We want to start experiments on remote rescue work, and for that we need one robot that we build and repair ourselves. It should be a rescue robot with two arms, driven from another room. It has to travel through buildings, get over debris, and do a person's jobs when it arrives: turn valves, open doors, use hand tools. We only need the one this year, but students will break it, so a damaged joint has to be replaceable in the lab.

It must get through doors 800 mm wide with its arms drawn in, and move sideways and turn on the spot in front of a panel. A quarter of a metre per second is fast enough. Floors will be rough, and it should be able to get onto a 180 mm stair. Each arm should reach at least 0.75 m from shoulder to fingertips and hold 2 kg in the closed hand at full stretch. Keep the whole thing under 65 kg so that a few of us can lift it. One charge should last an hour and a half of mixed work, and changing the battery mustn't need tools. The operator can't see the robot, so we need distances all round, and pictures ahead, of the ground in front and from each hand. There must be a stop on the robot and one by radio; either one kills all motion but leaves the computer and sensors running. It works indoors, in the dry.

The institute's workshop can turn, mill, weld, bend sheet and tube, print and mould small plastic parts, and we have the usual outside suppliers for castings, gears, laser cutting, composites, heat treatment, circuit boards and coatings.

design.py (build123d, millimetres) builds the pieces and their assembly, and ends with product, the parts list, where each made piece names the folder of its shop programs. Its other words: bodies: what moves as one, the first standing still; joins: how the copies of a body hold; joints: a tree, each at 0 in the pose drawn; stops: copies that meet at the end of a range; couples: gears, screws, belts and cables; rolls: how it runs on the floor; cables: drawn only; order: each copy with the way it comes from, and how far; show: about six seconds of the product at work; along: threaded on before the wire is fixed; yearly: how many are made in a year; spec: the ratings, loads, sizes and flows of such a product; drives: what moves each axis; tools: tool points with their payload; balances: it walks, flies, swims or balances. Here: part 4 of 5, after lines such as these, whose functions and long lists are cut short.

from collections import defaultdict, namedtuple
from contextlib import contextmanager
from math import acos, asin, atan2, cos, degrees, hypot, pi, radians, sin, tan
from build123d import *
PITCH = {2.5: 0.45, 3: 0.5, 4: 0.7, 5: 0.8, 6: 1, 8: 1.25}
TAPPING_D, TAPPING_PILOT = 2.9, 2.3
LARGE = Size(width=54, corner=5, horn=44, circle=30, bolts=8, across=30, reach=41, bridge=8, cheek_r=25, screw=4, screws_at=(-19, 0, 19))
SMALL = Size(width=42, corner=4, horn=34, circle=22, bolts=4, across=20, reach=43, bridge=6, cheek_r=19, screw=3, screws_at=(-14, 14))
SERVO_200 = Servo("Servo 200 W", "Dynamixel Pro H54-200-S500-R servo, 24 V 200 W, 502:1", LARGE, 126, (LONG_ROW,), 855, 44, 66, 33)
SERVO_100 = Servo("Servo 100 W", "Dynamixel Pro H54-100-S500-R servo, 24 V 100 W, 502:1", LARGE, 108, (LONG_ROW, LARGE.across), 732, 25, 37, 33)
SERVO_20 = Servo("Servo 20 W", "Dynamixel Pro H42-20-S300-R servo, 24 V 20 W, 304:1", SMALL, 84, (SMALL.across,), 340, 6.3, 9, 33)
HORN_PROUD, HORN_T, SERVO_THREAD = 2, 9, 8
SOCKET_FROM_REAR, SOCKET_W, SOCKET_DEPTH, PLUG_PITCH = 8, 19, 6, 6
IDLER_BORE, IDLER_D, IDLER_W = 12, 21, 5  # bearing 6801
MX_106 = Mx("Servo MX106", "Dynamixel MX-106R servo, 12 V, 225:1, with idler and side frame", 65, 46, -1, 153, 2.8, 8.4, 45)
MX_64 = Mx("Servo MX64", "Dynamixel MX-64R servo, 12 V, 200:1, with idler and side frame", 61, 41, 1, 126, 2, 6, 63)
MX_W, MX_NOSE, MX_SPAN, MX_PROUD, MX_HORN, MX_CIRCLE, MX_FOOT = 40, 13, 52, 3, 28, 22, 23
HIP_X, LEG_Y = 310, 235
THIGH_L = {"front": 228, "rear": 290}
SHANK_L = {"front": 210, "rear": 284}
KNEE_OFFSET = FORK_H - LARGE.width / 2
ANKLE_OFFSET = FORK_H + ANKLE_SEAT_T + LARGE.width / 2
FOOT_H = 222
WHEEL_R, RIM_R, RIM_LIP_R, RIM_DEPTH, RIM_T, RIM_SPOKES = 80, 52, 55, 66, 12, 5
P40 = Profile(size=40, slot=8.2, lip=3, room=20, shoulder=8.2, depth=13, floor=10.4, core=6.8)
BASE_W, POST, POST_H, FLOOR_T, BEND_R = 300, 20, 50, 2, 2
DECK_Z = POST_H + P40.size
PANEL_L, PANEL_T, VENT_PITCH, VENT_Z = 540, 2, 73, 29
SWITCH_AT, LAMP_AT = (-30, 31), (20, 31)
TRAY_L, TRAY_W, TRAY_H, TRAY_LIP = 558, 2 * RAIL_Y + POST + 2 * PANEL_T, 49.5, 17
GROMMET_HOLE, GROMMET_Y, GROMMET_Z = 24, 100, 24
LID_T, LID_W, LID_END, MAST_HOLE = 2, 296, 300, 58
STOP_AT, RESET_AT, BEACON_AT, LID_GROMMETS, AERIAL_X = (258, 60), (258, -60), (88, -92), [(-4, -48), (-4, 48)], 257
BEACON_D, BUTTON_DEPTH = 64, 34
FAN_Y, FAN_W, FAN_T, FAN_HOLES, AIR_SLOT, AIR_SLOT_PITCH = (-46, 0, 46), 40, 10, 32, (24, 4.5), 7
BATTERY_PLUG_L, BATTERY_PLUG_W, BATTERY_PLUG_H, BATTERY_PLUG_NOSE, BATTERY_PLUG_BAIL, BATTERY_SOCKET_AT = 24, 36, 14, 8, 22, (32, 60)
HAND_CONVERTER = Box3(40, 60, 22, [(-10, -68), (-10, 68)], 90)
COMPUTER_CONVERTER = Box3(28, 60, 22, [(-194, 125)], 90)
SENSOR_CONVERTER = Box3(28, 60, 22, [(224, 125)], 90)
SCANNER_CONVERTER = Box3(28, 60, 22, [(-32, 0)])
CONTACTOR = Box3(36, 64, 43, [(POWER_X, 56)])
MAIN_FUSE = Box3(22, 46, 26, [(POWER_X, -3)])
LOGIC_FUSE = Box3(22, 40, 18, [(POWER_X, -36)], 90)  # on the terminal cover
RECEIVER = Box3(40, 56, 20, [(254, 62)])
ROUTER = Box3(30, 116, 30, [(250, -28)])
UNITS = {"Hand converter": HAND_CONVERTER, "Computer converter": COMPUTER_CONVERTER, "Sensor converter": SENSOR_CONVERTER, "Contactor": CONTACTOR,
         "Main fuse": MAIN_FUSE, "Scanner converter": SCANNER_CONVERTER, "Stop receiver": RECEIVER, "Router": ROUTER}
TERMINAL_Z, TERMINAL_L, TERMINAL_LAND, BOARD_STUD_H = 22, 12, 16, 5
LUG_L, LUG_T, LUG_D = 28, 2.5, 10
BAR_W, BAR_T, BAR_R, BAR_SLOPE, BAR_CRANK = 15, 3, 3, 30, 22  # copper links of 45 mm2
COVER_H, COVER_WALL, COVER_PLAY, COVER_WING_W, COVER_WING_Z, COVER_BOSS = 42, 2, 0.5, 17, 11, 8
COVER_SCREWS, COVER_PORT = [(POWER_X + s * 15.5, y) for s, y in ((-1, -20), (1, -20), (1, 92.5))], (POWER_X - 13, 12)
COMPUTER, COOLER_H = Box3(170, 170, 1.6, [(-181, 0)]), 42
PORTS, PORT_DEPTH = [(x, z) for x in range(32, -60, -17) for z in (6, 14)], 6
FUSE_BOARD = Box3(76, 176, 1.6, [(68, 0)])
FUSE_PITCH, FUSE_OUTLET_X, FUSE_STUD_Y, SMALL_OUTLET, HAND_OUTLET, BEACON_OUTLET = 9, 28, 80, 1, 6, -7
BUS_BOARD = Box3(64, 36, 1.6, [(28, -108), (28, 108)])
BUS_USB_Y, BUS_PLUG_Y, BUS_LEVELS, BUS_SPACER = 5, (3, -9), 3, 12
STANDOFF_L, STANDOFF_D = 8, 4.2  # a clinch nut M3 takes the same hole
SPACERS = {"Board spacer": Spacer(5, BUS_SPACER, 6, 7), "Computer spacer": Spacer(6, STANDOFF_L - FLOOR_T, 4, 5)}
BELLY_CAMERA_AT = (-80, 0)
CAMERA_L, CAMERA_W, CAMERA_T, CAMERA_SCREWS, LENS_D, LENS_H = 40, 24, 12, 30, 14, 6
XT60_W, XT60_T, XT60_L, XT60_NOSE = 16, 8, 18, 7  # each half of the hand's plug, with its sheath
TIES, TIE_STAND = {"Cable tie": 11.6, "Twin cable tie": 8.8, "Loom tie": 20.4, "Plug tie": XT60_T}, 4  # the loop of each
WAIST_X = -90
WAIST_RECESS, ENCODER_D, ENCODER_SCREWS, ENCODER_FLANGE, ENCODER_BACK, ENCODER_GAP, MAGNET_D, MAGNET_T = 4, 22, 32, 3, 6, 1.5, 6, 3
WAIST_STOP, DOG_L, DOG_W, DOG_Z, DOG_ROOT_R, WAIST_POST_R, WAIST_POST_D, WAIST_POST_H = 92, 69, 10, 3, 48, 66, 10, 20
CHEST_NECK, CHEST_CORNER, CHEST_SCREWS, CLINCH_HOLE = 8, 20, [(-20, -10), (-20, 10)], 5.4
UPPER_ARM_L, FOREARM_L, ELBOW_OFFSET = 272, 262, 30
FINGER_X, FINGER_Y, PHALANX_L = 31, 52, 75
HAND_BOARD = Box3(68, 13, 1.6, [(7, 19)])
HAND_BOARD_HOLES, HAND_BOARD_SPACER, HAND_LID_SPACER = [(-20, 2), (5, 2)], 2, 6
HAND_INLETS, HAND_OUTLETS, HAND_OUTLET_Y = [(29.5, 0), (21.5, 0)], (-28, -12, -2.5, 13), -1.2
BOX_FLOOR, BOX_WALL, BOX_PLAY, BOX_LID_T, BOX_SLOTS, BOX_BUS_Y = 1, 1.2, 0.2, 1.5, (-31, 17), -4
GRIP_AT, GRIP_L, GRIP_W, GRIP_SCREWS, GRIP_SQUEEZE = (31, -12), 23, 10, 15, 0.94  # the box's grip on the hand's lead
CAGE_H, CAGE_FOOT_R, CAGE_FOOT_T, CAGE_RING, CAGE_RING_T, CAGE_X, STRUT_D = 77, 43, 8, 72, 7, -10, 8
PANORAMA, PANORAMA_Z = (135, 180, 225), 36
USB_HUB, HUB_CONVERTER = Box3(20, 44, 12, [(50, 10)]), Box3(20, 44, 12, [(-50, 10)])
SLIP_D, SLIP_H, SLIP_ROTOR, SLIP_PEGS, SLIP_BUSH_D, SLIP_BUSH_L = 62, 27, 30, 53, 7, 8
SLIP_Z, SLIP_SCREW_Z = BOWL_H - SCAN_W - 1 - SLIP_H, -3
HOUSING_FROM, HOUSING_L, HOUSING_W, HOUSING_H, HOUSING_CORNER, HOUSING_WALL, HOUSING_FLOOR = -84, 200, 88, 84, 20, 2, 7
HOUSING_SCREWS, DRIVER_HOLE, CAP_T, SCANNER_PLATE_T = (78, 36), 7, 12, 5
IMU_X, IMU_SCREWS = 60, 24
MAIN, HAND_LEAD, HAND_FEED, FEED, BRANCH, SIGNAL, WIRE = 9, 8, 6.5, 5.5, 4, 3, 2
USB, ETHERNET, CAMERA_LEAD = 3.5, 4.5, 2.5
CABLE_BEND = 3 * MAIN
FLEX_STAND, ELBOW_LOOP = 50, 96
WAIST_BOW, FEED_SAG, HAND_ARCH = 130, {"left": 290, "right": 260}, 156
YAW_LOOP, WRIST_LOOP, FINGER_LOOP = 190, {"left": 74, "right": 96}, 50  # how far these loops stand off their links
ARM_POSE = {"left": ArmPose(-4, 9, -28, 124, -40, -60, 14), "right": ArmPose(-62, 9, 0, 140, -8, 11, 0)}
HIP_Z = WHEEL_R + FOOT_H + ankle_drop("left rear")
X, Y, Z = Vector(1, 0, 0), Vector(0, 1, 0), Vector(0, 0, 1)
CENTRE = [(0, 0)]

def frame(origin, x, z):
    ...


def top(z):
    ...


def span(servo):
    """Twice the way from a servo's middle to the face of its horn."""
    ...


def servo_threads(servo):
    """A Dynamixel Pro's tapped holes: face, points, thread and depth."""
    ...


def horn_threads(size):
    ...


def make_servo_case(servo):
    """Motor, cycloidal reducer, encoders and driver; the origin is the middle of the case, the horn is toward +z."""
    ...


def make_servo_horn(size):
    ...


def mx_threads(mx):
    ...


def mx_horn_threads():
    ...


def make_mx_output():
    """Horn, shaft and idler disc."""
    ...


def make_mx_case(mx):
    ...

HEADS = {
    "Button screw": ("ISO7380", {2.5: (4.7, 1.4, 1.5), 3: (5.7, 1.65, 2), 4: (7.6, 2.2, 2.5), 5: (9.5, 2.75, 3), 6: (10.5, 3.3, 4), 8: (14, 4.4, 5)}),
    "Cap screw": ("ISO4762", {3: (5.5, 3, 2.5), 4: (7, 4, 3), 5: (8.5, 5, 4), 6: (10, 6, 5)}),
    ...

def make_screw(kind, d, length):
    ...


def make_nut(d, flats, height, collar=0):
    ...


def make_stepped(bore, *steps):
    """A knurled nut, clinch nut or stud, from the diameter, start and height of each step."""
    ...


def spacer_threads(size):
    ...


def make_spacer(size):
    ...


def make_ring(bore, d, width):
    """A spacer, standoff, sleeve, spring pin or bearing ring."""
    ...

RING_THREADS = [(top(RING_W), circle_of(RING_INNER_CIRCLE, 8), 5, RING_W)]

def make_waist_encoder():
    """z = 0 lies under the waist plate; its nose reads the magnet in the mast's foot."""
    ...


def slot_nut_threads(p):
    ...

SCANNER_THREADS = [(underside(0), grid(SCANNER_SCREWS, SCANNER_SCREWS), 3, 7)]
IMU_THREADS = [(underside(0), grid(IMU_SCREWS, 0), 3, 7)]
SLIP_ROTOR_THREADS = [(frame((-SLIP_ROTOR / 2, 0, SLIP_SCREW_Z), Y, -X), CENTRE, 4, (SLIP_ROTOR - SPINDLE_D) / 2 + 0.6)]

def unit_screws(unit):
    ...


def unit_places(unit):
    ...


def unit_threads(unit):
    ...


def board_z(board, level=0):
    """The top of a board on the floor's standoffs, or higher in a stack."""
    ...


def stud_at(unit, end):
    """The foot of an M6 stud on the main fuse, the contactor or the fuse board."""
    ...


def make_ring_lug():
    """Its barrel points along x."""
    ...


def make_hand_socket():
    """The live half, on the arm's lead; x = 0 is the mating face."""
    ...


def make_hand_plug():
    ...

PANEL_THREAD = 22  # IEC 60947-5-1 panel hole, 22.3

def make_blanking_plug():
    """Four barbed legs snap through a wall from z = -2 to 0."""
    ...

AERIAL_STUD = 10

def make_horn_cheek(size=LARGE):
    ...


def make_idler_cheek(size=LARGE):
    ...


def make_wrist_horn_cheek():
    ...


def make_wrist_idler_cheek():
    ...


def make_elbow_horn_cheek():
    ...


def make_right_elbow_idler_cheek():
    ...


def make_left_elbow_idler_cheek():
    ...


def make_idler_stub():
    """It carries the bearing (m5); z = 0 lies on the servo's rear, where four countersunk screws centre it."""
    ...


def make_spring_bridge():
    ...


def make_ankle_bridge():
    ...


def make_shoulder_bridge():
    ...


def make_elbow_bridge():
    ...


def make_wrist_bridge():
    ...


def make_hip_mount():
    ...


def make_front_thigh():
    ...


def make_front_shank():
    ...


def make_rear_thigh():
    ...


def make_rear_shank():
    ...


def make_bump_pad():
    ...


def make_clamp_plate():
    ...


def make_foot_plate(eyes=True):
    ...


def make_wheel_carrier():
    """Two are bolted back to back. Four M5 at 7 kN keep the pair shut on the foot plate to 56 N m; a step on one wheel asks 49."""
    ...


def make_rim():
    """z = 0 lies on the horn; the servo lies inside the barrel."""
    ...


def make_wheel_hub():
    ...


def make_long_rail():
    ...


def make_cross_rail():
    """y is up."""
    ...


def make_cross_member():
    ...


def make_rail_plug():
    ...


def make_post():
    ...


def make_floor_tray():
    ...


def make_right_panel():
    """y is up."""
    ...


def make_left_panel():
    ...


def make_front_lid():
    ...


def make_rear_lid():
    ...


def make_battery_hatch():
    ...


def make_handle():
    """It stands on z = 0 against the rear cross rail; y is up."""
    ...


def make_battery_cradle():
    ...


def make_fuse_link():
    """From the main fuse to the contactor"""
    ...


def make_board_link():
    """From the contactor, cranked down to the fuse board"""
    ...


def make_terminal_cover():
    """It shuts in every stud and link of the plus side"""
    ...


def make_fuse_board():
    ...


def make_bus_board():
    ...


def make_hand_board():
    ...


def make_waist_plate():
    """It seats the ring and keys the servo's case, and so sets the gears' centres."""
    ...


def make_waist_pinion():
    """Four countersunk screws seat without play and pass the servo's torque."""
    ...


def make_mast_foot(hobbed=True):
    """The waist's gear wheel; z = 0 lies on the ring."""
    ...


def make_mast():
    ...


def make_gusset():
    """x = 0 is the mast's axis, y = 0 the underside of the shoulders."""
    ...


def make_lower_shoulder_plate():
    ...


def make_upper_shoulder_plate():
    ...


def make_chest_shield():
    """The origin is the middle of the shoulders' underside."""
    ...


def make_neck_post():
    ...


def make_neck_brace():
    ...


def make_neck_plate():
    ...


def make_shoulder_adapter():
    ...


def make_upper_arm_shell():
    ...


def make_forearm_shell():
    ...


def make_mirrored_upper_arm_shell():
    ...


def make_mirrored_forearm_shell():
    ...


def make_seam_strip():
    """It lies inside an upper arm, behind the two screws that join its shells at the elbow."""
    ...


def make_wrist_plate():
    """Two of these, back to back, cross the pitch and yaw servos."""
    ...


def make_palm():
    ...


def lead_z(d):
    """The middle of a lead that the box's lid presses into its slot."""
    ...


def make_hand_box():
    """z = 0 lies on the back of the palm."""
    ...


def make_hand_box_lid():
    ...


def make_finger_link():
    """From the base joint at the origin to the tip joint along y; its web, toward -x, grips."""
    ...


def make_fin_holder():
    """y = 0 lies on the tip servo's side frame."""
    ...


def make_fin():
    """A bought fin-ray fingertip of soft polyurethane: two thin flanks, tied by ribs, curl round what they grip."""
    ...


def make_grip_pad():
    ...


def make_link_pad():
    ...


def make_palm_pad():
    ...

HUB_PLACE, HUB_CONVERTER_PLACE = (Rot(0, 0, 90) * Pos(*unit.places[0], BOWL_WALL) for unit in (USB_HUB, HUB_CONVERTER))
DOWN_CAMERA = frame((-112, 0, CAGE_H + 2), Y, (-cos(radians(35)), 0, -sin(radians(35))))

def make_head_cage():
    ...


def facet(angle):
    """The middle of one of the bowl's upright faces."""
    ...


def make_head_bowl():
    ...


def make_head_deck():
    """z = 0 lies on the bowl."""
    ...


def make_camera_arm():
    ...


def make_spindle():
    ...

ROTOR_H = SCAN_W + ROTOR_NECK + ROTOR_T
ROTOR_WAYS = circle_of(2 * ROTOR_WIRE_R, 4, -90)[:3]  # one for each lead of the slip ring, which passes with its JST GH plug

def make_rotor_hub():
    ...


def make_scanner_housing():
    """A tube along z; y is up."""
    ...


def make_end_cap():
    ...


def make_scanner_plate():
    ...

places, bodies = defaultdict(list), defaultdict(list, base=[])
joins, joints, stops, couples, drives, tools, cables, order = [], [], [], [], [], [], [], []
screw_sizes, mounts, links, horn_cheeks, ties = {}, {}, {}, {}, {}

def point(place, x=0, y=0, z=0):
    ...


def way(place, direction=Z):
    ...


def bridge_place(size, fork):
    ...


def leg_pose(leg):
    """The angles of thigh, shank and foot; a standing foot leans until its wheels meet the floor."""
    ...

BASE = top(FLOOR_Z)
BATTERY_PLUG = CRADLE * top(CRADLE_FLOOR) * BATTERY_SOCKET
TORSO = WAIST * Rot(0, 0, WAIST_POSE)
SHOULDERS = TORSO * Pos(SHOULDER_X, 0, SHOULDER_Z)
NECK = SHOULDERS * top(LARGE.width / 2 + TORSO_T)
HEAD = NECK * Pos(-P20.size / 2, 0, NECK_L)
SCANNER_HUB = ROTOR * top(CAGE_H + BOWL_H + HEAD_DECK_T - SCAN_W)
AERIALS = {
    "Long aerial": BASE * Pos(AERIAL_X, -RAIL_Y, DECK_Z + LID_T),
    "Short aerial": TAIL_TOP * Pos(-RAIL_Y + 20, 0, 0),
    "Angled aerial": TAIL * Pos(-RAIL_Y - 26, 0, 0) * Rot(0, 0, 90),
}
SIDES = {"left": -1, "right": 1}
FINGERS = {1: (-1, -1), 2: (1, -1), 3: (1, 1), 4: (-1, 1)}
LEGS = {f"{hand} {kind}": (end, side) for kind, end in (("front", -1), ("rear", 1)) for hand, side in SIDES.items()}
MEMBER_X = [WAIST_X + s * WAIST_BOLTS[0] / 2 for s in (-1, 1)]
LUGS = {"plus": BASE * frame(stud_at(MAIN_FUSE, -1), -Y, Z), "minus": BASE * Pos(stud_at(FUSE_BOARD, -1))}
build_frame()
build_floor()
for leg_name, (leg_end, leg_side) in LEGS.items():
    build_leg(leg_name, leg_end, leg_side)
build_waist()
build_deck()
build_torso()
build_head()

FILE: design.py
# ---------------------------------------------------------------- cables

# A cable's lane in a loom: how far it lies from the middle, and at what angle.
TWIN, TRIO, ARM_LANES = [(1.5, 0), (2.8, 180)], [(2.9, 105), (2.9, 255), (2.6, 0)], [(1.8, 90), (4, 270)]
MAST_FEEDS, MAST_SIGNALS = [(7.2, 45 * k) for k in range(4)], [(7.2, 177 + 35 * k) for k in range(5)]


def corners(body, place, *points):
    """Corners of a cable's way. One on no body is the free loop that spans a joint."""
    return [(body, (place * Pos(*at)).position) for at in points]


def arch(body, rise, fall):
    """A free loop round two corners; its crest goes with a body."""
    (_, a), (_, b) = rise + fall
    return [(None, a), (body, (a + b) / 2), (None, b)]


def plug(body, place, at, heading, stand):
    """A cable's end, and its first corner."""
    return corners(body, place, at, Vector(at) + heading * stand)


def socket(joint, toward, stand, seat=0, angled=None):
    """One of the three seats in a servo's socket on the side that faces a direction. An angled plug lays its lead along the case."""
    servo, place, body = mounts[joint]
    s = 1 if Vector(way(place, Y)).dot(Vector(toward)) > 0 else -1
    half, along = servo.size.width / 2, SOCKET_FROM_REAR + HORN_PROUD - span(servo) / 2
    if angled:
        return plug(body, place, (0, s * (half + FEED / 2), along - seat * PLUG_PITCH), X * Vector(way(place, X)).dot(Vector(angled)), stand)
    return plug(body, place, (seat * PLUG_PITCH, s * (half - SOCKET_DEPTH), along), Y * s, stand)


def lane(loom, radius, angle):
    """One cable's way beside the middle of a loom."""
    ways = [(b - a).normalized() for (_, a), (_, b) in zip(loom, loom[1:])]
    across = ways[0].cross(X if abs(ways[0].Z) > 0.9 else Z).cross(ways[0]).normalized()
    shift, shifted = across.rotate(Axis((0, 0, 0), ways[0]), angle) * radius, []
    for (body, at), u, v in zip(loom, ways[:1] + ways, ways + ways[-1:]):
        slip = shift.dot(v) / (1 + u.dot(v))
        shifted.append((body, at + shift - u * slip))
        shift -= (u + v) * slip
    return shifted


def cable(d, *stretches):
    """It runs through its corners, and rounds each; both ends are given from their plugs outward."""
    on, at = zip(*sum(stretches[:-1], []), *stretches[-1][::-1])
    lengths, ways = zip(*(((b - a).length, (b - a).normalized()) for a, b in zip(at, at[1:])))
    wanted = [0, *(CABLE_BEND * tan(radians(u.get_angle(v)) / 2) for u, v in zip(ways, ways[1:])), 0]
    fits = [length / max(length, a + b) for length, a, b in zip(lengths, wanted, wanted[1:])]
    taken = [0, *(want * min(pair) for want, *pair in zip(wanted[1:], fits, fits[1:])), 0]
    through = [(on[0], at[0], ways[0])]
    for k in range(1, len(ways)):
        reach = taken[k] if on[k] else min(lengths[k - 1] - taken[k - 1], lengths[k] - taken[k + 1])
        through += [(on[k] or on[k - 1], at[k] - ways[k - 1] * reach, ways[k - 1]), (on[k] or on[k + 1], at[k] + ways[k] * reach, ways[k])]
    through.append((on[-1], at[-1], ways[-1]))
    apart = through[:1] + [b for a, b in zip(through, through[1:]) if (b[1] - a[1]).length > 0.5]
    cables.append({"d": d, "finish": "black rubber", "through": [[body, point(Pos(spot)), way(top(0), heading)] for body, spot, heading in apart]})


def in_base(*points):
    return corners("base", BASE, *points)


def upright(at, level):
    """A plug in the base whose lead rises or falls to a level."""
    return in_base(at, (*tuple(at)[:2], level))


def terminal(unit, end, level, x=0, k=0):
    """One of the two sockets on top of a cased unit."""
    return upright(point(unit_places(unit)[k], x, unit_screws(unit)[end > 0][1], unit.height - 3 + COVER_H * (unit is LOGIC_FUSE)), level)


def stud(unit, end, heading):
    """Where a thin wire leaves its ring terminal on an M6 stud."""
    return in_base(stud_at(unit, end) + heading * 6 + Z * (BAR_T + 1.5))


def outlet(row, column, level):
    """The fuse board's front row (-1) feeds the upper body, its rear row the legs."""
    x, y = FUSE_BOARD.places[0]
    return upright((x + row * FUSE_OUTLET_X, y + column * FUSE_PITCH, board_z(FUSE_BOARD)), level)


def bus_plug(side, level, k):
    """Each stack of bus boards serves, from below, a front leg, an arm and a rear leg."""
    x, y = BUS_BOARD.places[side > 0]
    end, stand = x + BUS_BOARD.length / 2, 19 - 4 * level
    return plug("base", BASE, (end - 2, y + BUS_PLUG_Y[k], board_z(BUS_BOARD, level) + 2), X, stand) + in_base((end + stand, side * (90 + 4 * k), 60))


def port(k):
    """A socket in the computer's port block; its lead turns to the rear, under the cross member."""
    (x, y), (u, v) = COMPUTER.places[0], PORTS[k]
    edge, z = y - COMPUTER.width / 2, STANDOFF_L - FLOOR_T + v
    out = edge - 8 - 4 * (k // 2)
    return in_base((x + u, edge + PORT_DEPTH, z), (x + u, out, z), (MEMBER_X[0], out, z))


def through_tie(key, before, after):
    return corners(*ties[key], (-before, 0, 0), (after, 0, 0))


def wire_base():
    # Each battery lead lies in a loop, so that the plug can be drawn and lifted out through the hatch.
    plus, minus = (plug("base", BATTERY_PLUG, (-BATTERY_PLUG_W / 2, 0, z), -X, 10) for z in (6, BATTERY_PLUG_L - 6))
    cable(MAIN, plus, in_base((144, -30, 80), (144, -82, 80)), plug("base", LUGS["plus"], (LUG_L, 0, LUG_D / 2), X, 36))
    cable(MAIN, minus, in_base((128, -24, 74), (128, -FUSE_STUD_Y, 74)), plug("base", LUGS["minus"], (LUG_L, 0, LUG_D / 2), X, 27))
    cable(SIGNAL, stud(CONTACTOR, -1, -X), in_base((COVER_PORT[0], 27, 28), (*COVER_PORT, 28), (*COVER_PORT, 52), (COVER_PORT[0], -18, 68)), terminal(LOGIC_FUSE, 1, 68))
    cable(SIGNAL, terminal(LOGIC_FUSE, -1, 68), in_base((140, -18, 68), (146, 10, 47), (146, 112, 47)), terminal(SENSOR_CONVERTER, 1, 32, 3))
    cable(FEED, terminal(SENSOR_CONVERTER, 1, 47, -7), in_base((110, 116, 46), (0, 116, 46), (-40, 114, 24), (-140, 114, 24), (-150, 116, 36)), terminal(COMPUTER_CONVERTER, -1, 40, 6))
    under_waist = in_base((-76, 100, 24), (-72, 70, 40), (-72, -70, 40), (-76, -104, 24), (-44, -108, 24))
    to_panel = in_base((170, 110, 42), (0, 110, 46), (-40, 108, 24)) + under_waist
    switch_in, switch_out = (plug("base", BASE, (SWITCH_AT[0] + x, 17 - TRAY_W / 2, SWITCH_AT[1]), Y, 8) for x in (-3, 3))
    anode, cathode = (plug("base", BASE, (LAMP_AT[0], PANEL_T + 1 - TRAY_W / 2, LAMP_AT[1] + z), Y, 8) + in_base((-10, -130, LAMP_AT[1] + z)) for z in (1.2, -1.2))
    cable(SIGNAL, terminal(SENSOR_CONVERTER, 1, 38, -2), in_base((160, 104, 45), (104, 76, 45), (104, 58, 45), (104, 30, 14), (104, -66, 14), (76, -66, 16)), stud(FUSE_BOARD, -1, Y))
    cable(WIRE, terminal(SENSOR_CONVERTER, 1, 41, 7), lane(to_panel, *TRIO[1]), switch_in)
    cable(WIRE, terminal(COMPUTER_CONVERTER, -1, 30, -8), in_base((-150, 110, 27), (-100, 110, 27)), lane(under_waist, *TRIO[0]), switch_in)
    cable(WIRE, terminal(SENSOR_CONVERTER, -1, 46, -8), lane(to_panel, *TRIO[2]), anode)
    for end, z in ((switch_out, 26), (cathode, 29)):
        cable(WIRE, end, in_base((-12, -85, z), (50, -FUSE_STUD_Y, z)), stud(FUSE_BOARD, -1, -X))
    cable(FEED, terminal(COMPUTER_CONVERTER, 1, 44), upright((-216, 78, board_z(COMPUTER)), 44))
    cable(SIGNAL, terminal(SENSOR_CONVERTER, -1, 42, -4), terminal(RECEIVER, 1, 42, 4))
    cable(SIGNAL, terminal(RECEIVER, 1, 42, -12), terminal(ROUTER, 1, 42, -8))
    cable(SIGNAL, terminal(RECEIVER, -1, 30, 4), upright((*STOP_AT, DECK_Z + LID_T - BUTTON_DEPTH), 46))
    cable(SIGNAL, terminal(RECEIVER, -1, 38, 8), upright((*RESET_AT, DECK_Z + LID_T - BUTTON_DEPTH), 38))
    cable(SIGNAL, terminal(RECEIVER, 1, 36, -6), in_base((232, 96, 36), (176, 96, 36), (150, 96, 54)), upright((*CONTACTOR.places[0], CONTACTOR.height), 54))
    for y in (-4, 4):
        cable(WIRE, outlet(-1, BEACON_OUTLET, 73), upright((BEACON_AT[0], BEACON_AT[1] + y, DECK_Z + LID_T - 12), 73))
    cable(BRANCH, outlet(-1, SMALL_OUTLET, 32), in_base((32, 28, 32)), terminal(SCANNER_CONVERTER, 1, 34, 6))
    cable(SIGNAL, socket("waist pinion", Y, 26), in_base((-20, 41, 8), (-56, 41, 8), (-60, 20, 26)), upright((WAIST_X, 0, POST_H - ENCODER_BACK), 26))
    for y in FAN_Y:
        cable(WIRE, plug("base", BASE, (FAN_T - TRAY_L / 2, y, GROMMET_Z), X, 14), in_base((FAN_T + 14 - TRAY_L / 2, y, board_z(COMPUTER))))
    cable(BRANCH, outlet(-1, -SMALL_OUTLET, 30), in_base((30, -40, 30)), socket("waist pinion", -Y, 24, 1))
    cable(SIGNAL, bus_plug(-1, 1, 1), in_base((24, -80, 52), (12, -38, 46)), socket("waist pinion", -Y, 20, -1))
    cable(ETHERNET, port(10), in_base((-104, -112, 4), (-20, -112, 3), (4, -131, 3), (60, -131, 3), (78, -114, 3), (160, -114, 3), (226, -114, 44)), terminal(ROUTER, -1, 46, -8))
    cable(SIGNAL, port(1), upright((*BELLY_CAMERA_AT, CAMERA_T), 24))
    for (x, y), ports in zip(BUS_BOARD.places, ((6, 7, 9), (0, 2, 4))):
        for level, k in enumerate(ports):
            over = in_base((-62 + 4 * level, -84, 3), (-62 + 4 * level, y, 3)) if y > 0 else []
            usb = plug("base", BASE, (x + 4 - BUS_BOARD.length / 2, y + BUS_USB_Y, board_z(BUS_BOARD, level) + 5), -X, 14)
            cable(SIGNAL, port(k), over, in_base((-38, y + BUS_USB_Y, 5 + 3 * level)), usb)
    feeds = terminal(ROUTER, -1, 40, 2), terminal(ROUTER, -1, 40, 6), terminal(RECEIVER, -1, 44, 12) + in_base((270, -60, 44), (258, -84, 42))
    for feed, (y, z), (name, place) in zip(feeds, ((-7.5, 1), (-7, 4), (7.5, 2)), AERIALS.items()):
        out = in_base((264, y - GROMMET_Y, GROMMET_Z + z), (296, y - GROMMET_Y, GROMMET_Z + z), (342, y - 96, 30))
        if name == "Angled aerial":
            cable(WIRE, feed, out, plug("base", Pos(point(place, z=6)), (0, 6.5, 0), Y, 16))
        else:
            cable(WIRE, feed, out, in_base((342, y - 100, 98)), plug("base", Pos(point(place, z=6)), (6.5, 0, 0), X, 12))


def wire_leg(leg, end, side):
    kind = leg.split()[1]
    thigh, shank, ankle, foot = (f"{leg} {part}" for part in ("thigh", "shank", "ankle", "foot"))
    frames = {"base": frame((end * HIP_X, side * LEG_Y, HIP_Z), X * end, Z), thigh: links[thigh], shank: links[shank], ankle: links[foot], foot: links[foot]}
    knee_x, ankle_x, half = THIGH_L[kind], SHANK_L[kind], LARGE.width / 2

    def on(body, *points, free=False):
        """y counts toward the robot's middle."""
        s = -side * way(frames[body], Y)[1]
        return corners(None if free else body, frames[body], *[(x, s * y, z) for x, y, z in points])

    def to_wall(z):
        """To the rear past the battery, to the front under the cross members."""
        rear = [(132, GROMMET_Y, 66), (206, GROMMET_Y, 66), (250, GROMMET_Y, GROMMET_Z)]
        wide = [(-108, GROMMET_Y, 19), (-146, 128, 19), (-230, 128, GROMMET_Z)] if side < 0 else [(-146, GROMMET_Y, 19)]
        front = [(44, GROMMET_Y, 57), (-6, GROMMET_Y, 57), (-32, GROMMET_Y, 19), *wide, (-262, GROMMET_Y, GROMMET_Z)]
        return in_base(*[(x, side * y, level + z) for x, y, level in (rear if end > 0 else front)], (end * HIP_X, side * GROMMET_Y, GROMMET_Z + z))

    def feed(k):
        """It runs out to the side over the plugs, and leaves the fuses free."""
        level = 72 - 6 * k
        return outlet(1, side * (k + 3 * (end > 0)), level) + in_base((94 + 8 * end, side * 82, level))

    def bus(k):
        return bus_plug(side, end + 1, k)

    # The hip's own leads pass over the idler cheek's hub; the others cross hip and knee on their axes.
    to_hip = to_wall(5.8) + through_tie(leg, 5, 7) + on("base", (-30, 80, 30))
    cable(FEED, feed(1), lane(to_hip, *TWIN[0]), socket(f"{leg} hip", X * -end, 32, 0, Z))
    cable(SIGNAL, bus(0), lane(to_hip, *TWIN[1]), socket(f"{leg} hip", X * -end, 34, -1, Z))
    to_hip_x, to_knee_x, to_leaf = way(links[thigh], -X), way(links[shank], -X), way(links[shank], -Z)
    to_knee = to_wall(-4.5) + on("base", (0, 80, 0), free=True) + on(thigh, (12, 80, -8), (50, 78, -10)) + through_tie(thigh, 24, 12)
    cable(FEED, feed(2), lane(to_knee, *TRIO[0]), socket(f"{leg} knee", to_hip_x, 22))
    cable(SIGNAL, bus(1), lane(to_knee, *TRIO[2]), socket(f"{leg} knee", to_hip_x, 22, 1))
    to_ankle = on(thigh, (knee_x - 46, 79, -half)) + on(thigh, (knee_x + 6, 79, -half), free=True) + on(shank, (0, 79, 22)) + through_tie(shank, 20, 16)
    cable(FEED, feed(3), lane(to_knee, *TRIO[1]), lane(to_ankle, *TWIN[0]), on(shank, (ankle_x - 70, 47, 11)), socket(f"{leg} ankle", to_knee_x, 22, 0, to_leaf))
    cable(SIGNAL, socket(f"{leg} knee", to_hip_x, 25, -1), lane(to_ankle, *TWIN[1]), on(shank, (ankle_x - 70, 41, 11)), socket(f"{leg} ankle", to_knee_x, 22, -1, to_leaf))
    cable(FEED, socket(f"{leg} ankle", to_knee_x, 30, 1, to_leaf), on(shank, (ankle_x - 26, 90, -2)), on(ankle, (0, 86, 0), free=True), socket(f"{leg} steering", Y * -side, 62))
    cable(FEED, socket(f"{leg} steering", Y * side, 30), on(ankle, (64, -40, -84), free=True), on(foot, (62, -19, -146)), socket(f"{leg} outer wheel", way(links[foot], X), 36))
    cable(FEED, *(socket(f"{leg} {which} wheel", way(links[foot], -X), 28) for which in ("outer", "inner")))


def up_the_mast(hand, level, place):
    """From a level in the base through a grommet of the lid, and up behind the mast with slack for the waist."""
    side = SIDES[hand]
    x, y = LID_GROMMETS[side > 0]
    loom = in_base((x, y, level), (x, y, 126)) + corners(None, TORSO, (44, side * WAIST_BOW, 220)) + through_tie(f"{hand} loom", 50, 50)
    return lane(loom, *place)


def from_computer(k, hand, place):
    side = SIDES[hand]
    return port(k) + in_base((-104, -60, 20), *[(-100, 30, 24)] * (side > 0), (-50, side * 36, 24)) + up_the_mast(hand, 27, place)


def wire_hand(hand):
    palm, box = f"{hand} hand", links[f"{hand} hand box"]
    plate = bridge_place(SMALL, links[palm] * frame((0, 0, 0), -Z, -X))
    cable(SIGNAL, socket(f"{hand} wrist yaw", way(links[palm], Y), FLEX_STAND, -1), corners(None, box, (-86, -50, 24)),
          plug(palm, box, (2 - HAND_BOARD.length / 2, BOX_BUS_Y, lead_z(SIGNAL)), -X, FLEX_STAND))
    for number, (i, j) in FINGERS.items():
        link, tip = f"{hand} finger {number} link", f"{hand} finger {number} tip"
        root, second = mounts[f"{hand} finger {number} base"][1], mounts[tip][1]
        root_end, second_end = MX_106.length - MX_NOSE, MX_64.length - MX_NOSE
        cable(BRANCH, plug(palm, box, (BOX_SLOTS[i > 0], HAND_OUTLET_Y - j, lead_z(BRANCH)), Y * -j, 17 + 4 * j), corners(palm, plate, (i * 28, 24 + j * 30, -3)), plug(palm, root, (root_end + BRANCH / 2, -8, 0), X / 6 - Y, 27))
        flank = Z * i * j  # the slack that a finger needs to close lies on its outer flank
        loop = links[link] * Pos(flank * FINGER_LOOP)
        cable(SIGNAL, plug(palm, root, (root_end + BRANCH / 2, 8, 0), flank + X / 4, FINGER_LOOP), corners(None, loop, (22, 14, 0)), corners(link, loop, (18, PHALANX_L / 2, 0)),
              corners(None, loop, (22, PHALANX_L - 14, 0)), plug(tip, second, (second_end + SIGNAL / 2, -8, 0), flank + X / 6, FINGER_LOOP))


def wire_arm(hand, side, slack):
    shoulder, upper, fore, wrist, palm = (f"{hand} {part}" for part in ("shoulder", "upper arm", "forearm", "wrist", "hand"))

    def on(body, *points, free=False):
        """y counts toward the robot's middle."""
        return corners(None if free else body, links.get(body, SHOULDERS), *[(x, -side * y, z) for x, y, z in points])

    def at(joint, body, toward, *how, angled=None):
        place = links.get(body, SHOULDERS)
        return socket(f"{hand} {joint}", way(place, toward), *how, angled=angled and way(place, angled))

    inward = Y * -side
    pitch, roll, yaw, elbow = (outlet(-1, side * k, 40) + up_the_mast(hand, 40, place) for k, place in enumerate(MAST_FEEDS, 2))
    cable(FEED, pitch, at("shoulder pitch", "torso", X, 60, -1))
    cable(SIGNAL, bus_plug(side, 1, 0), up_the_mast(hand, 68, MAST_SIGNALS[0]), at("shoulder pitch", "torso", X, 60, 0))
    to_roll = on("torso", (104, -60, 10), (100, -100, -90)) + on("torso", (140, -140, -70), free=True) + on(shoulder, (112, 32, 30))
    cable(FEED, roll, lane(to_roll, *TWIN[0]), at("shoulder roll", shoulder, Z, 30, 0, angled=inward))
    cable(SIGNAL, at("shoulder pitch", "torso", X, 40, 1), lane(to_roll, *TWIN[1]), at("shoulder roll", shoulder, Z, 34, -1, angled=inward))
    to_arm = on("torso", (120, -62, 0)) + arch("torso", on("torso", (104, -58, -FEED_SAG[hand])), on("torso", (104, -124, -FEED_SAG[hand]))) + on(upper, (12, 88, -152))
    cable(FEED, yaw, lane(to_arm, *TRIO[0]), at("shoulder yaw", upper, inward, 34, 1))
    cable(FEED, elbow, lane(to_arm, *TRIO[1]), at("elbow", upper, Z, 56, 1))
    cable(SIGNAL, at("shoulder roll", shoulder, Z, 26, 1, angled=inward), on(shoulder, (100, 24, 24)), on(shoulder, (130, 10, -YAW_LOOP), free=True), on(upper, (50, 62, -124)), at("shoulder yaw", upper, inward, 40, 0))
    cable(SIGNAL, at("shoulder yaw", upper, inward, 24, -1), at("elbow", upper, Z, 40, 0))
    crest = LARGE.width / 2 - SOCKET_DEPTH + FLEX_STAND - UPPER_ARM_L
    cable(FEED, at("elbow", upper, Z, FLEX_STAND, -1), on(upper, (-PLUG_PITCH, ELBOW_LOOP, crest)), on(upper, (0, ELBOW_LOOP, -16 - UPPER_ARM_L), free=True),
          on(fore, (0, 90, -70)), at("wrist roll", fore, inward, FLEX_STAND, 1))
    loop = WRIST_LOOP[hand]
    cable(FEED, at("wrist roll", fore, inward, FLEX_STAND, -1), on(fore, (-44, loop, -186)), on(wrist, (-loop, loop, 16), free=True), at("wrist pitch", wrist, -X, FLEX_STAND, 0))
    # Each yaw servo is fed on the side away from the hand's bus lead; on the left the feed crosses the wrist to get there.
    cable(FEED, at("wrist pitch", wrist, X, 21, 0), on(wrist, *[(36, -36, 0)] * (side < 0)), at("wrist yaw", wrist, -Y, 21, 1))
    mated, box, lead = links[f"{hand} plug"], links[f"{hand} hand box"], GRIP_AT[0]
    to_plug = arch("torso", on("torso", (146, -40, HAND_ARCH)), on(shoulder, (HAND_ARCH, -40, 30))) + through_tie(upper, 54, 24) + on(upper, (66, 0, -72 - UPPER_ARM_L), free=True)
    to_hand = on(fore, (slack, 30, -172), (10, 64, -196), (-56, 40, -206)) + corners(None, links[wrist], (-100, 44, 0)) + corners(palm, links[palm], (-90, 66, -34))
    cable(HAND_FEED, outlet(-1, side * HAND_OUTLET, 42), terminal(HAND_CONVERTER, 1, 42, side * 10, side > 0))
    cable(HAND_LEAD, terminal(HAND_CONVERTER, -1, 34, side * -10, side > 0), up_the_mast(hand, 70, (0, 0)), lane(to_plug, *ARM_LANES[0]), plug(fore, mated, (-XT60_L, 0, 0), -X, 96))
    cable(HAND_LEAD, plug(fore, mated, (XT60_L, 0, 0), X, 32), lane(to_hand, *ARM_LANES[0]), plug(palm, box, (lead, -HAND_BOARD.width / 2, lead_z(HAND_LEAD)), -Y, 38))
    cable(USB, from_computer(4 + side, hand, MAST_SIGNALS[1]), lane(to_plug, *ARM_LANES[1]), corners(fore, mated, (-114, 0, 5.8), (-26, 0, 5.8), (-9, 0, 7.2), (26, 0, 5.8), (46, 0, 5.8)),
          lane(to_hand, *ARM_LANES[1]), corners(palm, box, (lead, -66, 17), (lead, 10, 14.6)), plug(palm, box, (CAMERA_L / 2 - HAND_BOARD.places[0][0], 24, 8), X, 18))
    wire_hand(hand)


def wire_head():
    bowl = HEAD * top(CAGE_H)

    def on(*points):
        return corners("torso", bowl, *points)

    def hub_port(end, x, stand, place=HUB_PLACE):
        return plug("torso", bowl * place, (x, unit_screws(USB_HUB)[end > 0][1], USB_HUB.height - 3), Z, stand)

    def up_the_neck(y):
        return corners("torso", NECK, (76, y, 50)) + on((64, y, -CAGE_H))

    def slip_ring(y, z):
        return plug("torso", bowl, (SLIP_D / 2, y, SLIP_Z + z), X, 15)

    def sensor_rail(x, place):
        return terminal(SENSOR_CONVERTER, -1, 34 + x, x) + in_base((226, 107, 42), (190, 106 - x, 82), (120, 102 - x, 82), (30, 84, 74)) + up_the_mast("right", 72, place)

    servo = mounts["scanner"][1]
    switched = terminal(SCANNER_CONVERTER, -1, 36, 6) + up_the_mast("left", 36, MAST_SIGNALS[4])
    for start, z in ((bus_plug(1, 1, 1) + up_the_mast("right", 64, MAST_SIGNALS[2]), 3), (switched, -3)):
        cable(SIGNAL, start, up_the_neck(14 + z), on((56, 11, z - 44), (30, 12, z - 30), (12, 30, z - 23), (-58, 30, z - 14)), plug("torso", servo, (MX_64.length - MX_NOSE - 4, -8, z), X, 14))
    cable(BRANCH, sensor_rail(5, MAST_SIGNALS[4]), up_the_neck(-12), on((46, -5, -30)), slip_ring(-5, 14))
    cable(SIGNAL, sensor_rail(0, MAST_SIGNALS[3]), up_the_neck(-8), on((40, -4, -26), (40, -5, 24), (24, -40, 28)), hub_port(-1, 0, 16, HUB_CONVERTER_PLACE))
    cable(SIGNAL, hub_port(1, 0, 14, HUB_CONVERTER_PLACE), on((-48, -30, 26), (-48, 10, 9)), plug("torso", bowl * HUB_PLACE, (0, USB_HUB.width / 2, USB_HUB.height / 2), Y, 16))
    cable(ETHERNET, from_computer(11, "left", MAST_SIGNALS[2]), up_the_neck(-21), on((48, 0, -30)), slip_ring(0, 22))
    cable(ETHERNET, from_computer(8, "left", MAST_SIGNALS[3]), up_the_neck(-16), on((42, 4, -26), (42, 5, 26), (24, 40, 36)), hub_port(-1, 3, 22))
    left, middle, right = (plug("torso", bowl * facet(angle), (0, 0, 0), -Z, 20) for angle in PANORAMA[::-1])
    cable(CAMERA_LEAD, hub_port(1, 1.5, 22), right)
    cable(CAMERA_LEAD, hub_port(1, -1.5, 20), on((-50, 20, 34)), middle)
    cable(CAMERA_LEAD, hub_port(1, -4.5, 16), on((-42, 14, 28)), left)
    cable(CAMERA_LEAD, hub_port(-1, -4, 16), on((0, SLIP_D / 2, 28)))
    cable(CAMERA_LEAD, hub_port(1, 4.5, 24), corners("torso", bowl * facet(90), (8, 0, -12), (8, 0, 18)), on((-70, 96, 20), (-112, 60, 4)), plug("torso", HEAD * DOWN_CAMERA, (CAMERA_L / 2, 0, CAMERA_T / 2), X, 14))
    supply, inertial, network = (plug("scanner", SCANNER_HUB, (-x, y, -5), Z, 64) for x, y in ROTOR_WAYS)
    for d, start, x in ((BRANCH, supply, -5), (ETHERNET, network, 5)):
        cable(d, start, plug("scanner", links["scanner"], (x, 0, HOUSING_L + SCANNER_PLATE_T), -Z, 24))
    cable(CAMERA_LEAD, inertial, plug("scanner", SCANNER_HUB, (IMU_X, 0, ROTOR_H + HOUSING_FLOOR + 14), Z, 18))


wire_base()
for leg_name, (leg_end, leg_side) in LEGS.items():
    wire_leg(leg_name, leg_end, leg_side)
wire_arm("left", -1, 84)
wire_arm("right", 1, 76)
wire_head()

# ---------------------------------------------------------------- pieces and product

BLACK, BLACK_PAINT, BRIGHT, HARD, ORANGE, WHITE = "#1b1d23 anodised", "#1b1d23 paint", "anodised aluminium", "#6b6860 anodised", "#f04a14", "#eeeae0"
PLATE, SHEET, PROFILE = "aluminium 6061-T6", "aluminium 5052-H32", "aluminium 6063-T6"
MADE = {
    (PLATE, BLACK): ["Horn cheek", "Idler cheek", "Wrist horn cheek", "Wrist idler cheek", "Elbow horn cheek", "Left elbow idler cheek", "Right elbow idler cheek",
                     "Spring bridge", "Ankle bridge", "Shoulder bridge", "Elbow bridge", "Wrist bridge", "Hip mount", "Wheel carrier", "Wheel hub",
                     "Lower shoulder plate", "Upper shoulder plate", "Shoulder adapter", "Wrist plate", "Idler stub", "Rim"],
    (PLATE, BRIGHT): ["Foot plate", "Post", "Waist plate", "Palm", "Rotor hub"],
    (PLATE, "#54443f anodised"): ["Gusset"],
    (PROFILE, BRIGHT): ["Long rail", "Cross rail", "Cross member", "Mast", "Neck post", "Neck brace"],
    ("aluminium 7075-T6", BLACK_PAINT): ["Front thigh", "Front shank", "Rear thigh", "Rear shank"],
    ("aluminium 7075-T6", HARD): ["Mast foot"],
    ("steel C45", "blackened steel"): ["Waist pinion"],
    (SHEET, BLACK): ["Clamp plate", "Upper arm shell", "Mirrored upper arm shell", "Forearm shell", "Mirrored forearm shell"],
    (SHEET, BRIGHT): ["Floor tray", "Finger link", "Neck plate", "Seam strip", "Hand box lid"],
    ("copper", "tin"): ["Fuse link", "Board link"],
    (SHEET, ORANGE + " paint"): ["Front lid", "Rear lid", "Battery hatch", "Chest shield"],
    ("stainless steel 303", "stainless steel"): ["Spindle"],
    (PLATE, ORANGE + " paint"): ["Left panel", "Right panel"],
    ("resin", ORANGE + " plastic"): ["Scanner housing"],
    ("resin", WHITE + " plastic"): ["Head cage"],
    ("PETG", WHITE + " plastic"): ["Head bowl", "Head deck", "End cap", "Fin holder"],
    ("PETG", "black plastic"): ["Rail plug", "Handle", "Battery cradle", "Camera arm", "Scanner plate", "Terminal cover"],
    ("PETG", "grey plastic"): ["Hand box"],
    ("rubber NBR", "black rubber"): ["Grip pad", "Link pad", "Palm pad", "Bump pad"],
    ("FR4", "green plastic"): ["Fuse board", "Bus board"],
    ("FR4", "black plastic"): ["Hand board"],
}


def bought(what, finish, material, grams, holes=(), threads=()):
    tapped = [{"male": False, "d": d, "pitch": PITCH[d], "from": point(face, x, y), "to": point(face, x, y, -depth)} for face, points, d, depth in holes for x, y in points]
    return {"bought": what, "finish": finish, "material": material, "grams": grams, "threads": tapped + list(threads)}


def thread(male, d, pitch, length):
    return [{"male": male, "d": d, "pitch": pitch, "from": [0, 0, 0], "to": [0, 0, length]}]


def stud_threads(points, z=TERMINAL_Z):
    return [{"male": True, "d": 6, "pitch": PITCH[6], "from": [x, y, z], "to": [x, y, z + TERMINAL_L]} for x, y in points]


pieces = {name: {"folder": name.lower().replace(" ", "_"), "material": material, "finish": finish} for (material, finish), names in MADE.items() for name in names}
pieces["Palm horn cheek"] = {**pieces["Wrist horn cheek"], "finish": BRIGHT}
pieces["Palm idler cheek"] = {**pieces["Wrist idler cheek"], "finish": BRIGHT}
for pro in (SERVO_200, SERVO_100, SERVO_20):
    pieces[pro.name + " case"] = bought(pro.model, "#20232b paint", "aluminium", pro.grams - 30, servo_threads(pro))
    pieces[pro.name + " horn"] = bought(pro.model, "aluminium", "aluminium", 30, horn_threads(pro.size))
for small in (MX_106, MX_64):
    pieces[small.name + " case"] = bought(small.model, "black plastic", "aluminium", small.grams - 15, mx_threads(small))
    pieces[small.name + " horn"] = bought(small.model, "blackened steel", "steel", 15, mx_horn_threads())

for screw_name, (screw_kind, *_) in screw_sizes.items():
    pieces[screw_name] = {"bought": f"{HEADS[screw_kind][0]} {screw_name.split()[-1]}", "finish": "zinc steel"}
pieces |= {
    "Lock nut M3": {"bought": "ISO10511 M3"},
    "Lock nut M5": {"bought": "ISO7040 M5"},
    "Lock nut M6": {"bought": "ISO7040 M6"},
    "Knurled nut": {"bought": "DIN466 M4"},
    "Clinch nut": {"bought": "CLINCH M4"},
    "Clinch nut M3": {"bought": "CLINCH M3"},
    "Stud": {"bought": "STUD M4x10"},
    "Standoff": {"bought": "STANDOFF M3x8"},
    "Idler bearing inner ring": {"bought": "BEARING 6801"},
    "Idler bearing outer ring": {"bought": "BEARING 6801"},
    "Scanner bearing inner ring": bought("ball bearing 6807-2Z, 35 x 47 x 7", "steel", "steel", 12),
    "Scanner bearing outer ring": bought("ball bearing 6807-2Z, 35 x 47 x 7", "steel", "steel", 17),
    "Main switch": {"bought": "SWITCH rocker", "finish": "black plastic"},
    "Power lamp": bought("5 mm red LED lamp with resistor, 12 V", "red plastic", "PC", 1),
    "Waist bearing inner ring": bought("crossed-roller bearing RU85", "steel", "steel", 350, RING_THREADS),
    "Waist bearing outer ring": bought("crossed-roller bearing RU85", "steel", "steel", 650),
    "Slot nut 8": bought("T-slot nut M5 with sprung ball, for slot 8", "zinc steel", "steel", 12, slot_nut_threads(P40)),
    "Tyre": bought("foam-filled rubber tyre 160 x 80", "black rubber", "rubber", 260),
    "Fin": bought("fin-ray gripper finger, size 60, polyurethane 80 Shore A", WHITE + " plastic", "TPU", 15),
    "Camera": bought("USB camera, full HD, 5 V 1 W", "black plastic", "ABS", 25),
    "Laser scanner": bought("Hokuyo UTM-30LX-EW laser scanner, 12 V 8 W", "#161a28 plastic", "aluminium", 210, SCANNER_THREADS),
    "Inertial unit": bought("inertial sensor unit, 5 V 0.5 W", "black plastic", "aluminium", 30, IMU_THREADS),
    "Slip ring stator": bought("through-bore slip ring, 12 ways 2 A, with Ethernet", "black plastic", "aluminium", 90),
    "Slip ring rotor": bought("through-bore slip ring, 12 ways 2 A, with Ethernet", "aluminium", "aluminium", 40, SLIP_ROTOR_THREADS),
    "Computer": bought("Mini-ITX computer, four cores 4 GHz, with cooler and fan, 12 V 100 W", "dark grey plastic", "FR4", 1100),
    "Battery": bought("lithium-polymer battery 6S 22.2 V 20 Ah 15C with socket, protection board and thermistor", "blue plastic", "PVC", 2440),
    "Battery plug": bought("keyed two-pole battery plug 175 A, spark-free, with pull bail", "red plastic", "PA6", 40),
    "Battery strap": bought("hook-and-loop webbing strap 25 mm", "black fabric", "fabric", 10),
    **{name: bought(f"DC-DC converter 24 V to 12 V {watts} W, current limited, latching off at a short circuit, with remote-on input", "aluminium", "aluminium", grams, unit_threads(UNITS[name]))
       for name, watts, grams in (("Hand converter", 500, 140), ("Computer converter", 180, 110), ("Sensor converter", 100, 110), ("Scanner converter", 100, 110))},
    "Hub converter": bought("DC-DC converter 12 V to 5 V 15 W, current limited", "aluminium", "aluminium", 20, unit_threads(HUB_CONVERTER)),
    "Fan": bought("fan 40 x 40 x 10, 12 V 2 W", "black plastic", "PA6", 15),
    **{name: bought(f"hexagon spacer M3 x {size.length}, {size.flats} across flats, male and female", "brass", "brass", 2, spacer_threads(size), thread(True, 3, PITCH[3], -size.male))
       for name, size in SPACERS.items()},
    "Lid spacer": bought("nylon spacer 3.2 x 6 x 6", "black plastic", "PA6", 0.2),
    "Stop post": bought("steel spacer sleeve 5.3 x 10 x 20", "zinc steel", "steel", 9),
    "Waist encoder": bought("contactless absolute magnetic encoder, 14 bit, RS-485, 24 V 0.5 W", "aluminium", "aluminium", 30),
    "Encoder magnet": bought("diametric magnet 6 x 3", "steel", "steel", 0.6),
    "Ring lug": bought("crimp ring lug 25 mm2 for M6, with insulating sleeve", "tin", "copper", 9),
    "Board stud": bought("solder-in terminal stud M6, 200 A", "tin", "brass", 8, threads=stud_threads(CENTRE, BOARD_STUD_H)),
    "Hand socket": bought("XT60 cable socket with sheath, keyed, 60 A", "black plastic", "PA6", 4),
    "Hand plug": bought("XT60 cable plug with sheath, keyed, 60 A", "black plastic", "PA6", 4),
    "Nylon spacer": bought("nylon spacer 3.2 x 6 x 2", "black plastic", "PA6", 0.1),
    "Rubber bush": bought("rubber bush 3 x 7 x 8", "black rubber", "rubber", 0.3),
    "Blanking plug": bought("blanking plug for a 7 mm hole", ORANGE + " plastic", "LDPE", 0.2),
    "Logic fuse": bought("blade fuse 15 A in its holder", "black plastic", "brass", 25, unit_threads(LOGIC_FUSE)),
    "USB hub": bought("USB 3 hub, five ports, with supply socket, 5 V 0.5 W", "black plastic", "aluminium", 20, unit_threads(USB_HUB)),
    "Spring pin": bought("slotted spring pin ISO 8752 4 x 12", "zinc steel", "spring steel", 0.7),
    "Cable sleeve": bought("silicone cable sleeve bush 9 x 8", "black rubber", "silicone", 0.3),
    **{name: bought("cable tie 3.6 mm on an adhesive base 19 x 19", "black plastic", "PA6", 1.5) for name in TIES},
    "Contactor": bought("contactor 200 A, 12 V coil with diode", "black plastic", "aluminium", 220, unit_threads(CONTACTOR), stud_threads(unit_screws(CONTACTOR))),
    "Stop receiver": bought("wireless stop receiver 12 V with relay contact, reset input and aerial socket", "grey plastic", "aluminium", 60, unit_threads(RECEIVER)),
    "Main fuse": bought("MIDI fuse 175 A in its holder", "black plastic", "brass", 40, unit_threads(MAIN_FUSE), stud_threads(unit_screws(MAIN_FUSE))),
    "Router": bought("dual-band wireless router 12 V 12 W", "black plastic", "aluminium", 200, unit_threads(ROUTER)),
    "Stop button": bought("emergency stop button 22 mm, normally closed, 24 V 3 A", "red plastic", "PA6", 45, threads=thread(True, PANEL_THREAD, 1, -12)),
    "Reset button": bought("push button 22 mm, normally open, 24 V 3 A", "#1f4a34 plastic", "PA6", 30, threads=thread(True, PANEL_THREAD, 1, -12)),
    "Beacon": bought("LED beacon lamp 22 mm mount, 24 V 2 W", "#f6d5d0 plastic", "PC", 50, threads=thread(True, PANEL_THREAD, 1, -12)),
    "Panel nut": bought("panel nut M22x1", "black plastic", "PA6", 3, threads=thread(False, PANEL_THREAD, 1, 5)),
    "Grommet": bought("rubber grommet for a 24 mm hole", "black rubber", "rubber", 1),
    **{name: bought(f"{name.lower()} with M5 stud", "black plastic", "brass", 15, threads=thread(True, 5, PITCH[5], -AERIAL_STUD)) for name in AERIALS},
}


def stance(hip_height, spread, legs=LEGS):
    """Joint values that put the feet plumb, so far below and outside their hips."""
    move, drop = {}, hip_height - WHEEL_R - FOOT_H
    for leg in legs:
        kind = leg.split()[1]
        thigh, shank, reach = hypot(THIGH_L[kind], KNEE_OFFSET), hypot(SHANK_L[kind], ANKLE_OFFSET), hypot(spread, drop)
        a = 90 + degrees(atan2(spread, drop) - acos((thigh**2 + reach**2 - shank**2) / (2 * thigh * reach)) - atan2(KNEE_OFFSET, THIGH_L[kind]))
        b = degrees(atan2(spread, drop) + acos((shank**2 + reach**2 - thigh**2) / (2 * shank * reach)) + atan2(ANKLE_OFFSET, SHANK_L[kind])) - 90
        a0, b0, c0 = leg_pose(leg)
        move |= {f"{leg} hip": round(a - a0, 2), f"{leg} knee": round(a - a0 - b + b0, 2), f"{leg} ankle": round(b0 - b - c0, 2)}
    return move


def reach_to(hand, pose, fingers):
    names = ("shoulder pitch", "shoulder roll", "shoulder yaw", "elbow", "wrist roll", "wrist pitch", "wrist yaw")
    move = {f"{hand} {name}": to - start for name, to, start in zip(names, pose, ARM_POSE[hand])}
    return move | {f"{hand} finger {n} {name}": to for n in range(1, 5) for name, to in zip(("base", "tip"), fingers)}


OPEN, GRIP, DRIVE = (-38, 18), (-15, 36), 400
show = [
    {"move": {**stance(HIP_Z, -42, ["right rear"]), "scanner": 90}, "seconds": 1.2},
    {"move": {**stance(600, 0), **reach_to("left", (10, 15, 0, 100, 0, -20, 0), OPEN), **reach_to("right", (-10, 25, -10, 120, 0, -20, 0), OPEN), "scanner": 200}, "seconds": 1.5},
    {"move": {"roll": DRIVE, **{f"right rear {w} wheel": round(degrees(DRIVE / WHEEL_R)) for w in ("inner", "outer")},
              **reach_to("left", (45, 8, 10, 60, -70, -10, 0), OPEN), **reach_to("right", (20, 30, -15, 80, 40, -30, 20), OPEN), "scanner": 320}, "seconds": 1.7},
    {"move": {**reach_to("left", (45, 8, 10, 60, -70, -10, 0), GRIP), **reach_to("right", (20, 30, -15, 80, 40, -30, 20), GRIP), "scanner": 360}, "seconds": 0.6},
    {"move": {**reach_to("left", (45, 8, 10, 60, 100, -10, 0), GRIP), **reach_to("right", (30, 45, -15, 110, 0, 0, -20), GRIP), "scanner": 450}, "seconds": 1.3},
    {"move": {"waist": 45, **{f"{leg} steering": 45 for leg in LEGS}, **reach_to("left", (15, 20, 0, 100, 0, -20, 0), OPEN), "scanner": 540}, "seconds": 1.3},
]


def copies(name, shape):
    return [place * shape for place in places[name]]


def screw_copies(name):
    return copies(name, make_screw(*screw_sizes[name]))


if __name__ == "__main__":
    assembly = Compound(children=[
        *copies("Horn cheek", make_horn_cheek()),  # Horn cheek
        *copies("Idler cheek", make_idler_cheek()),  # Idler cheek
        *copies("Wrist horn cheek", make_wrist_horn_cheek()),  # Wrist horn cheek
        *copies("Wrist idler cheek", make_wrist_idler_cheek()),  # Wrist idler cheek
        *copies("Elbow horn cheek", make_elbow_horn_cheek()),  # Elbow horn cheek
        *copies("Left elbow idler cheek", make_left_elbow_idler_cheek()),  # Left elbow idler cheek
        *copies("Right elbow idler cheek", make_right_elbow_idler_cheek()),  # Right elbow idler cheek
        *copies("Spring bridge", make_spring_bridge()),  # Spring bridge
        *copies("Ankle bridge", make_ankle_bridge()),  # Ankle bridge
        *copies("Shoulder bridge", make_shoulder_bridge()),  # Shoulder bridge
        *copies("Elbow bridge", make_elbow_bridge()),  # Elbow bridge
        *copies("Wrist bridge", make_wrist_bridge()),  # Wrist bridge
        *copies("Hip mount", make_hip_mount()),  # Hip mount
        *copies("Wheel carrier", make_wheel_carrier()),  # Wheel carrier
        *copies("Wheel hub", make_wheel_hub()),  # Wheel hub
        *copies("Lower shoulder plate", make_lower_shoulder_plate()),  # Lower shoulder plate
        *copies("Upper shoulder plate", make_upper_shoulder_plate()),  # Upper shoulder plate
        *copies("Shoulder adapter", make_shoulder_adapter()),  # Shoulder adapter
        *copies("Wrist plate", make_wrist_plate()),  # Wrist plate
        *copies("Foot plate", make_foot_plate()),  # Foot plate
        *copies("Post", make_post()),  # Post
        *copies("Waist plate", make_waist_plate()),  # Waist plate
        *copies("Waist pinion", make_waist_pinion()),  # Waist pinion
        *copies("Mast foot", make_mast_foot()),  # Mast foot
        *copies("Palm", make_palm()),  # Palm
        *copies("Rotor hub", make_rotor_hub()),  # Rotor hub
        *copies("Gusset", make_gusset()),  # Gusset
        *copies("Long rail", make_long_rail()),  # Long rail
        *copies("Cross rail", make_cross_rail()),  # Cross rail
        *copies("Cross member", make_cross_member()),  # Cross member
        *copies("Mast", make_mast()),  # Mast
        *copies("Neck post", make_neck_post()),  # Neck post
        *copies("Neck brace", make_neck_brace()),  # Neck brace
        *copies("Front thigh", make_front_thigh()),  # Front thigh
        *copies("Front shank", make_front_shank()),  # Front shank
        *copies("Rear thigh", make_rear_thigh()),  # Rear thigh
        *copies("Rear shank", make_rear_shank()),  # Rear shank
        *copies("Clamp plate", make_clamp_plate()),  # Clamp plate
        *copies("Upper arm shell", make_upper_arm_shell()),  # Upper arm shell
        *copies("Mirrored upper arm shell", make_mirrored_upper_arm_shell()),  # Mirrored upper arm shell
        *copies("Forearm shell", make_forearm_shell()),  # Forearm shell
        *copies("Mirrored forearm shell", make_mirrored_forearm_shell()),  # Mirrored forearm shell
        *copies("Floor tray", make_floor_tray()),  # Floor tray
        *copies("Finger link", make_finger_link()),  # Finger link
        *copies("Neck plate", make_neck_plate()),  # Neck plate
        *copies("Front lid", make_front_lid()),  # Front lid
        *copies("Rear lid", make_rear_lid()),  # Rear lid
        *copies("Battery hatch", make_battery_hatch()),  # Battery hatch
        *copies("Chest shield", make_chest_shield()),  # Chest shield
        *copies("Idler stub", make_idler_stub()),  # Idler stub
        *copies("Spindle", make_spindle()),  # Spindle
        *copies("Left panel", make_left_panel()),  # Left panel
        *copies("Right panel", make_right_panel()),  # Right panel
        *copies("Scanner housing", make_scanner_housing()),  # Scanner housing
        *copies("Head cage", make_head_cage()),  # Head cage
        *copies("Head bowl", make_head_bowl()),  # Head bowl
        *copies("Head deck", make_head_deck()),  # Head deck
        *copies("End cap", make_end_cap()),  # End cap
        *copies("Fin holder", make_fin_holder()),  # Fin holder
        *copies("Fin", make_fin()),  # Fin
        *copies("Rim", make_rim()),  # Rim
        *copies("Rail plug", make_rail_plug()),  # Rail plug
        *copies("Handle", make_handle()),  # Handle
        *copies("Battery cradle", make_battery_cradle()),  # Battery cradle
        *copies("Camera arm", make_camera_arm()),  # Camera arm
        *copies("Scanner plate", make_scanner_plate()),  # Scanner plate
        *copies("Grip pad", make_grip_pad()),  # Grip pad
        *copies("Link pad", make_link_pad()),  # Link pad
        *copies("Palm pad", make_palm_pad()),  # Palm pad
        *copies("Bump pad", make_bump_pad()),  # Bump pad
        *copies("Fuse board", make_fuse_board()),  # Fuse board
        *copies("Bus board", make_bus_board()),  # Bus board
        *copies("Hand board", make_hand_board()),  # Hand board
        *copies("Hand box", make_hand_box()),  # Hand box
        *copies("Hand box lid", make_hand_box_lid()),  # Hand box lid
        *copies("Seam strip", make_seam_strip()),  # Seam strip
        *copies("Fuse link", make_fuse_link()),  # Fuse link
        *copies("Board link", make_board_link()),  # Board link
        *copies("Terminal cover", make_terminal_cover()),  # Terminal cover
        *copies("Palm horn cheek", make_wrist_horn_cheek()),  # Palm horn cheek
        *copies("Palm idler cheek", make_wrist_idler_cheek()),  # Palm idler cheek
        *copies("Servo 200 W case", make_servo_case(SERVO_200)),  # Servo 200 W case
        *copies("Servo 200 W horn", make_servo_horn(SERVO_200.size)),  # Servo 200 W horn
        *copies("Servo 100 W case", make_servo_case(SERVO_100)),  # Servo 100 W case
        *copies("Servo 100 W horn", make_servo_horn(SERVO_100.size)),  # Servo 100 W horn
        *copies("Servo 20 W case", make_servo_case(SERVO_20)),  # Servo 20 W case
        *copies("Servo 20 W horn", make_servo_horn(SERVO_20.size)),  # Servo 20 W horn
        *copies("Servo MX106 case", make_mx_case(MX_106)),  # Servo MX106 case
        *copies("Servo MX106 horn", make_mx_output()),  # Servo MX106 horn
        *copies("Servo MX64 case", make_mx_case(MX_64)),  # Servo MX64 case
        *copies("Servo MX64 horn", make_mx_output()),  # Servo MX64 horn
        *copies("Lock nut M3", make_nut(3, 5.5, 2.4, 1.6)),  # Lock nut M3
        *copies("Lock nut M5", make_nut(5, 8, 4.7, 1.5)),  # Lock nut M5
        *copies("Lock nut M6", make_nut(6, 10, 5.2, 1.8)),  # Lock nut M6
        *copies("Knurled nut", make_stepped(4, (8, 0, 5.2), (16, 5.2, 4))),  # Knurled nut
        *copies("Clinch nut", make_stepped(4, (CLINCH_HOLE, -0.9, 0.9), (7.9, 0, 2))),  # Clinch nut
        *copies("Clinch nut M3", make_stepped(3, (STANDOFF_D, -0.9, 0.9), (6.3, 0, 1.5))),  # Clinch nut M3
        *copies("Stud", make_stepped(0, (4, 0, 10))),  # Stud
        *copies("Board spacer", make_spacer(SPACERS["Board spacer"])),  # Board spacer
        *copies("Computer spacer", make_spacer(SPACERS["Computer spacer"])),  # Computer spacer
        *copies("Lid spacer", make_ring(3.2, 6, HAND_LID_SPACER)),  # Lid spacer
        *copies("Stop post", make_ring(5.3, WAIST_POST_D, WAIST_POST_H)),  # Stop post
        *copies("Waist encoder", make_waist_encoder()),  # Waist encoder
        *copies("Encoder magnet", make_stepped(0, (MAGNET_D, 0, MAGNET_T))),  # Encoder magnet
        *copies("Ring lug", make_ring_lug()),  # Ring lug
        *copies("Board stud", make_stepped(0, (6.3, -3, 3), (12, 0, BOARD_STUD_H), (6, BOARD_STUD_H, TERMINAL_L))),  # Board stud
        *copies("Hand socket", make_hand_socket()),  # Hand socket
        *copies("Hand plug", make_hand_plug()),  # Hand plug
        *copies("Nylon spacer", make_ring(3.2, 6, HAND_BOARD_SPACER)),  # Nylon spacer
        *copies("Rubber bush", make_ring(TAPPING_D, SLIP_BUSH_D, SLIP_BUSH_L)),  # Rubber bush
        *copies("Blanking plug", make_blanking_plug()),  # Blanking plug
        *copies("Standoff", make_ring(3, STANDOFF_D, STANDOFF_L)),  # Standoff
        *copies("Idler bearing inner ring", make_ring(IDLER_BORE, 14.9, IDLER_W)),  # Idler bearing inner ring
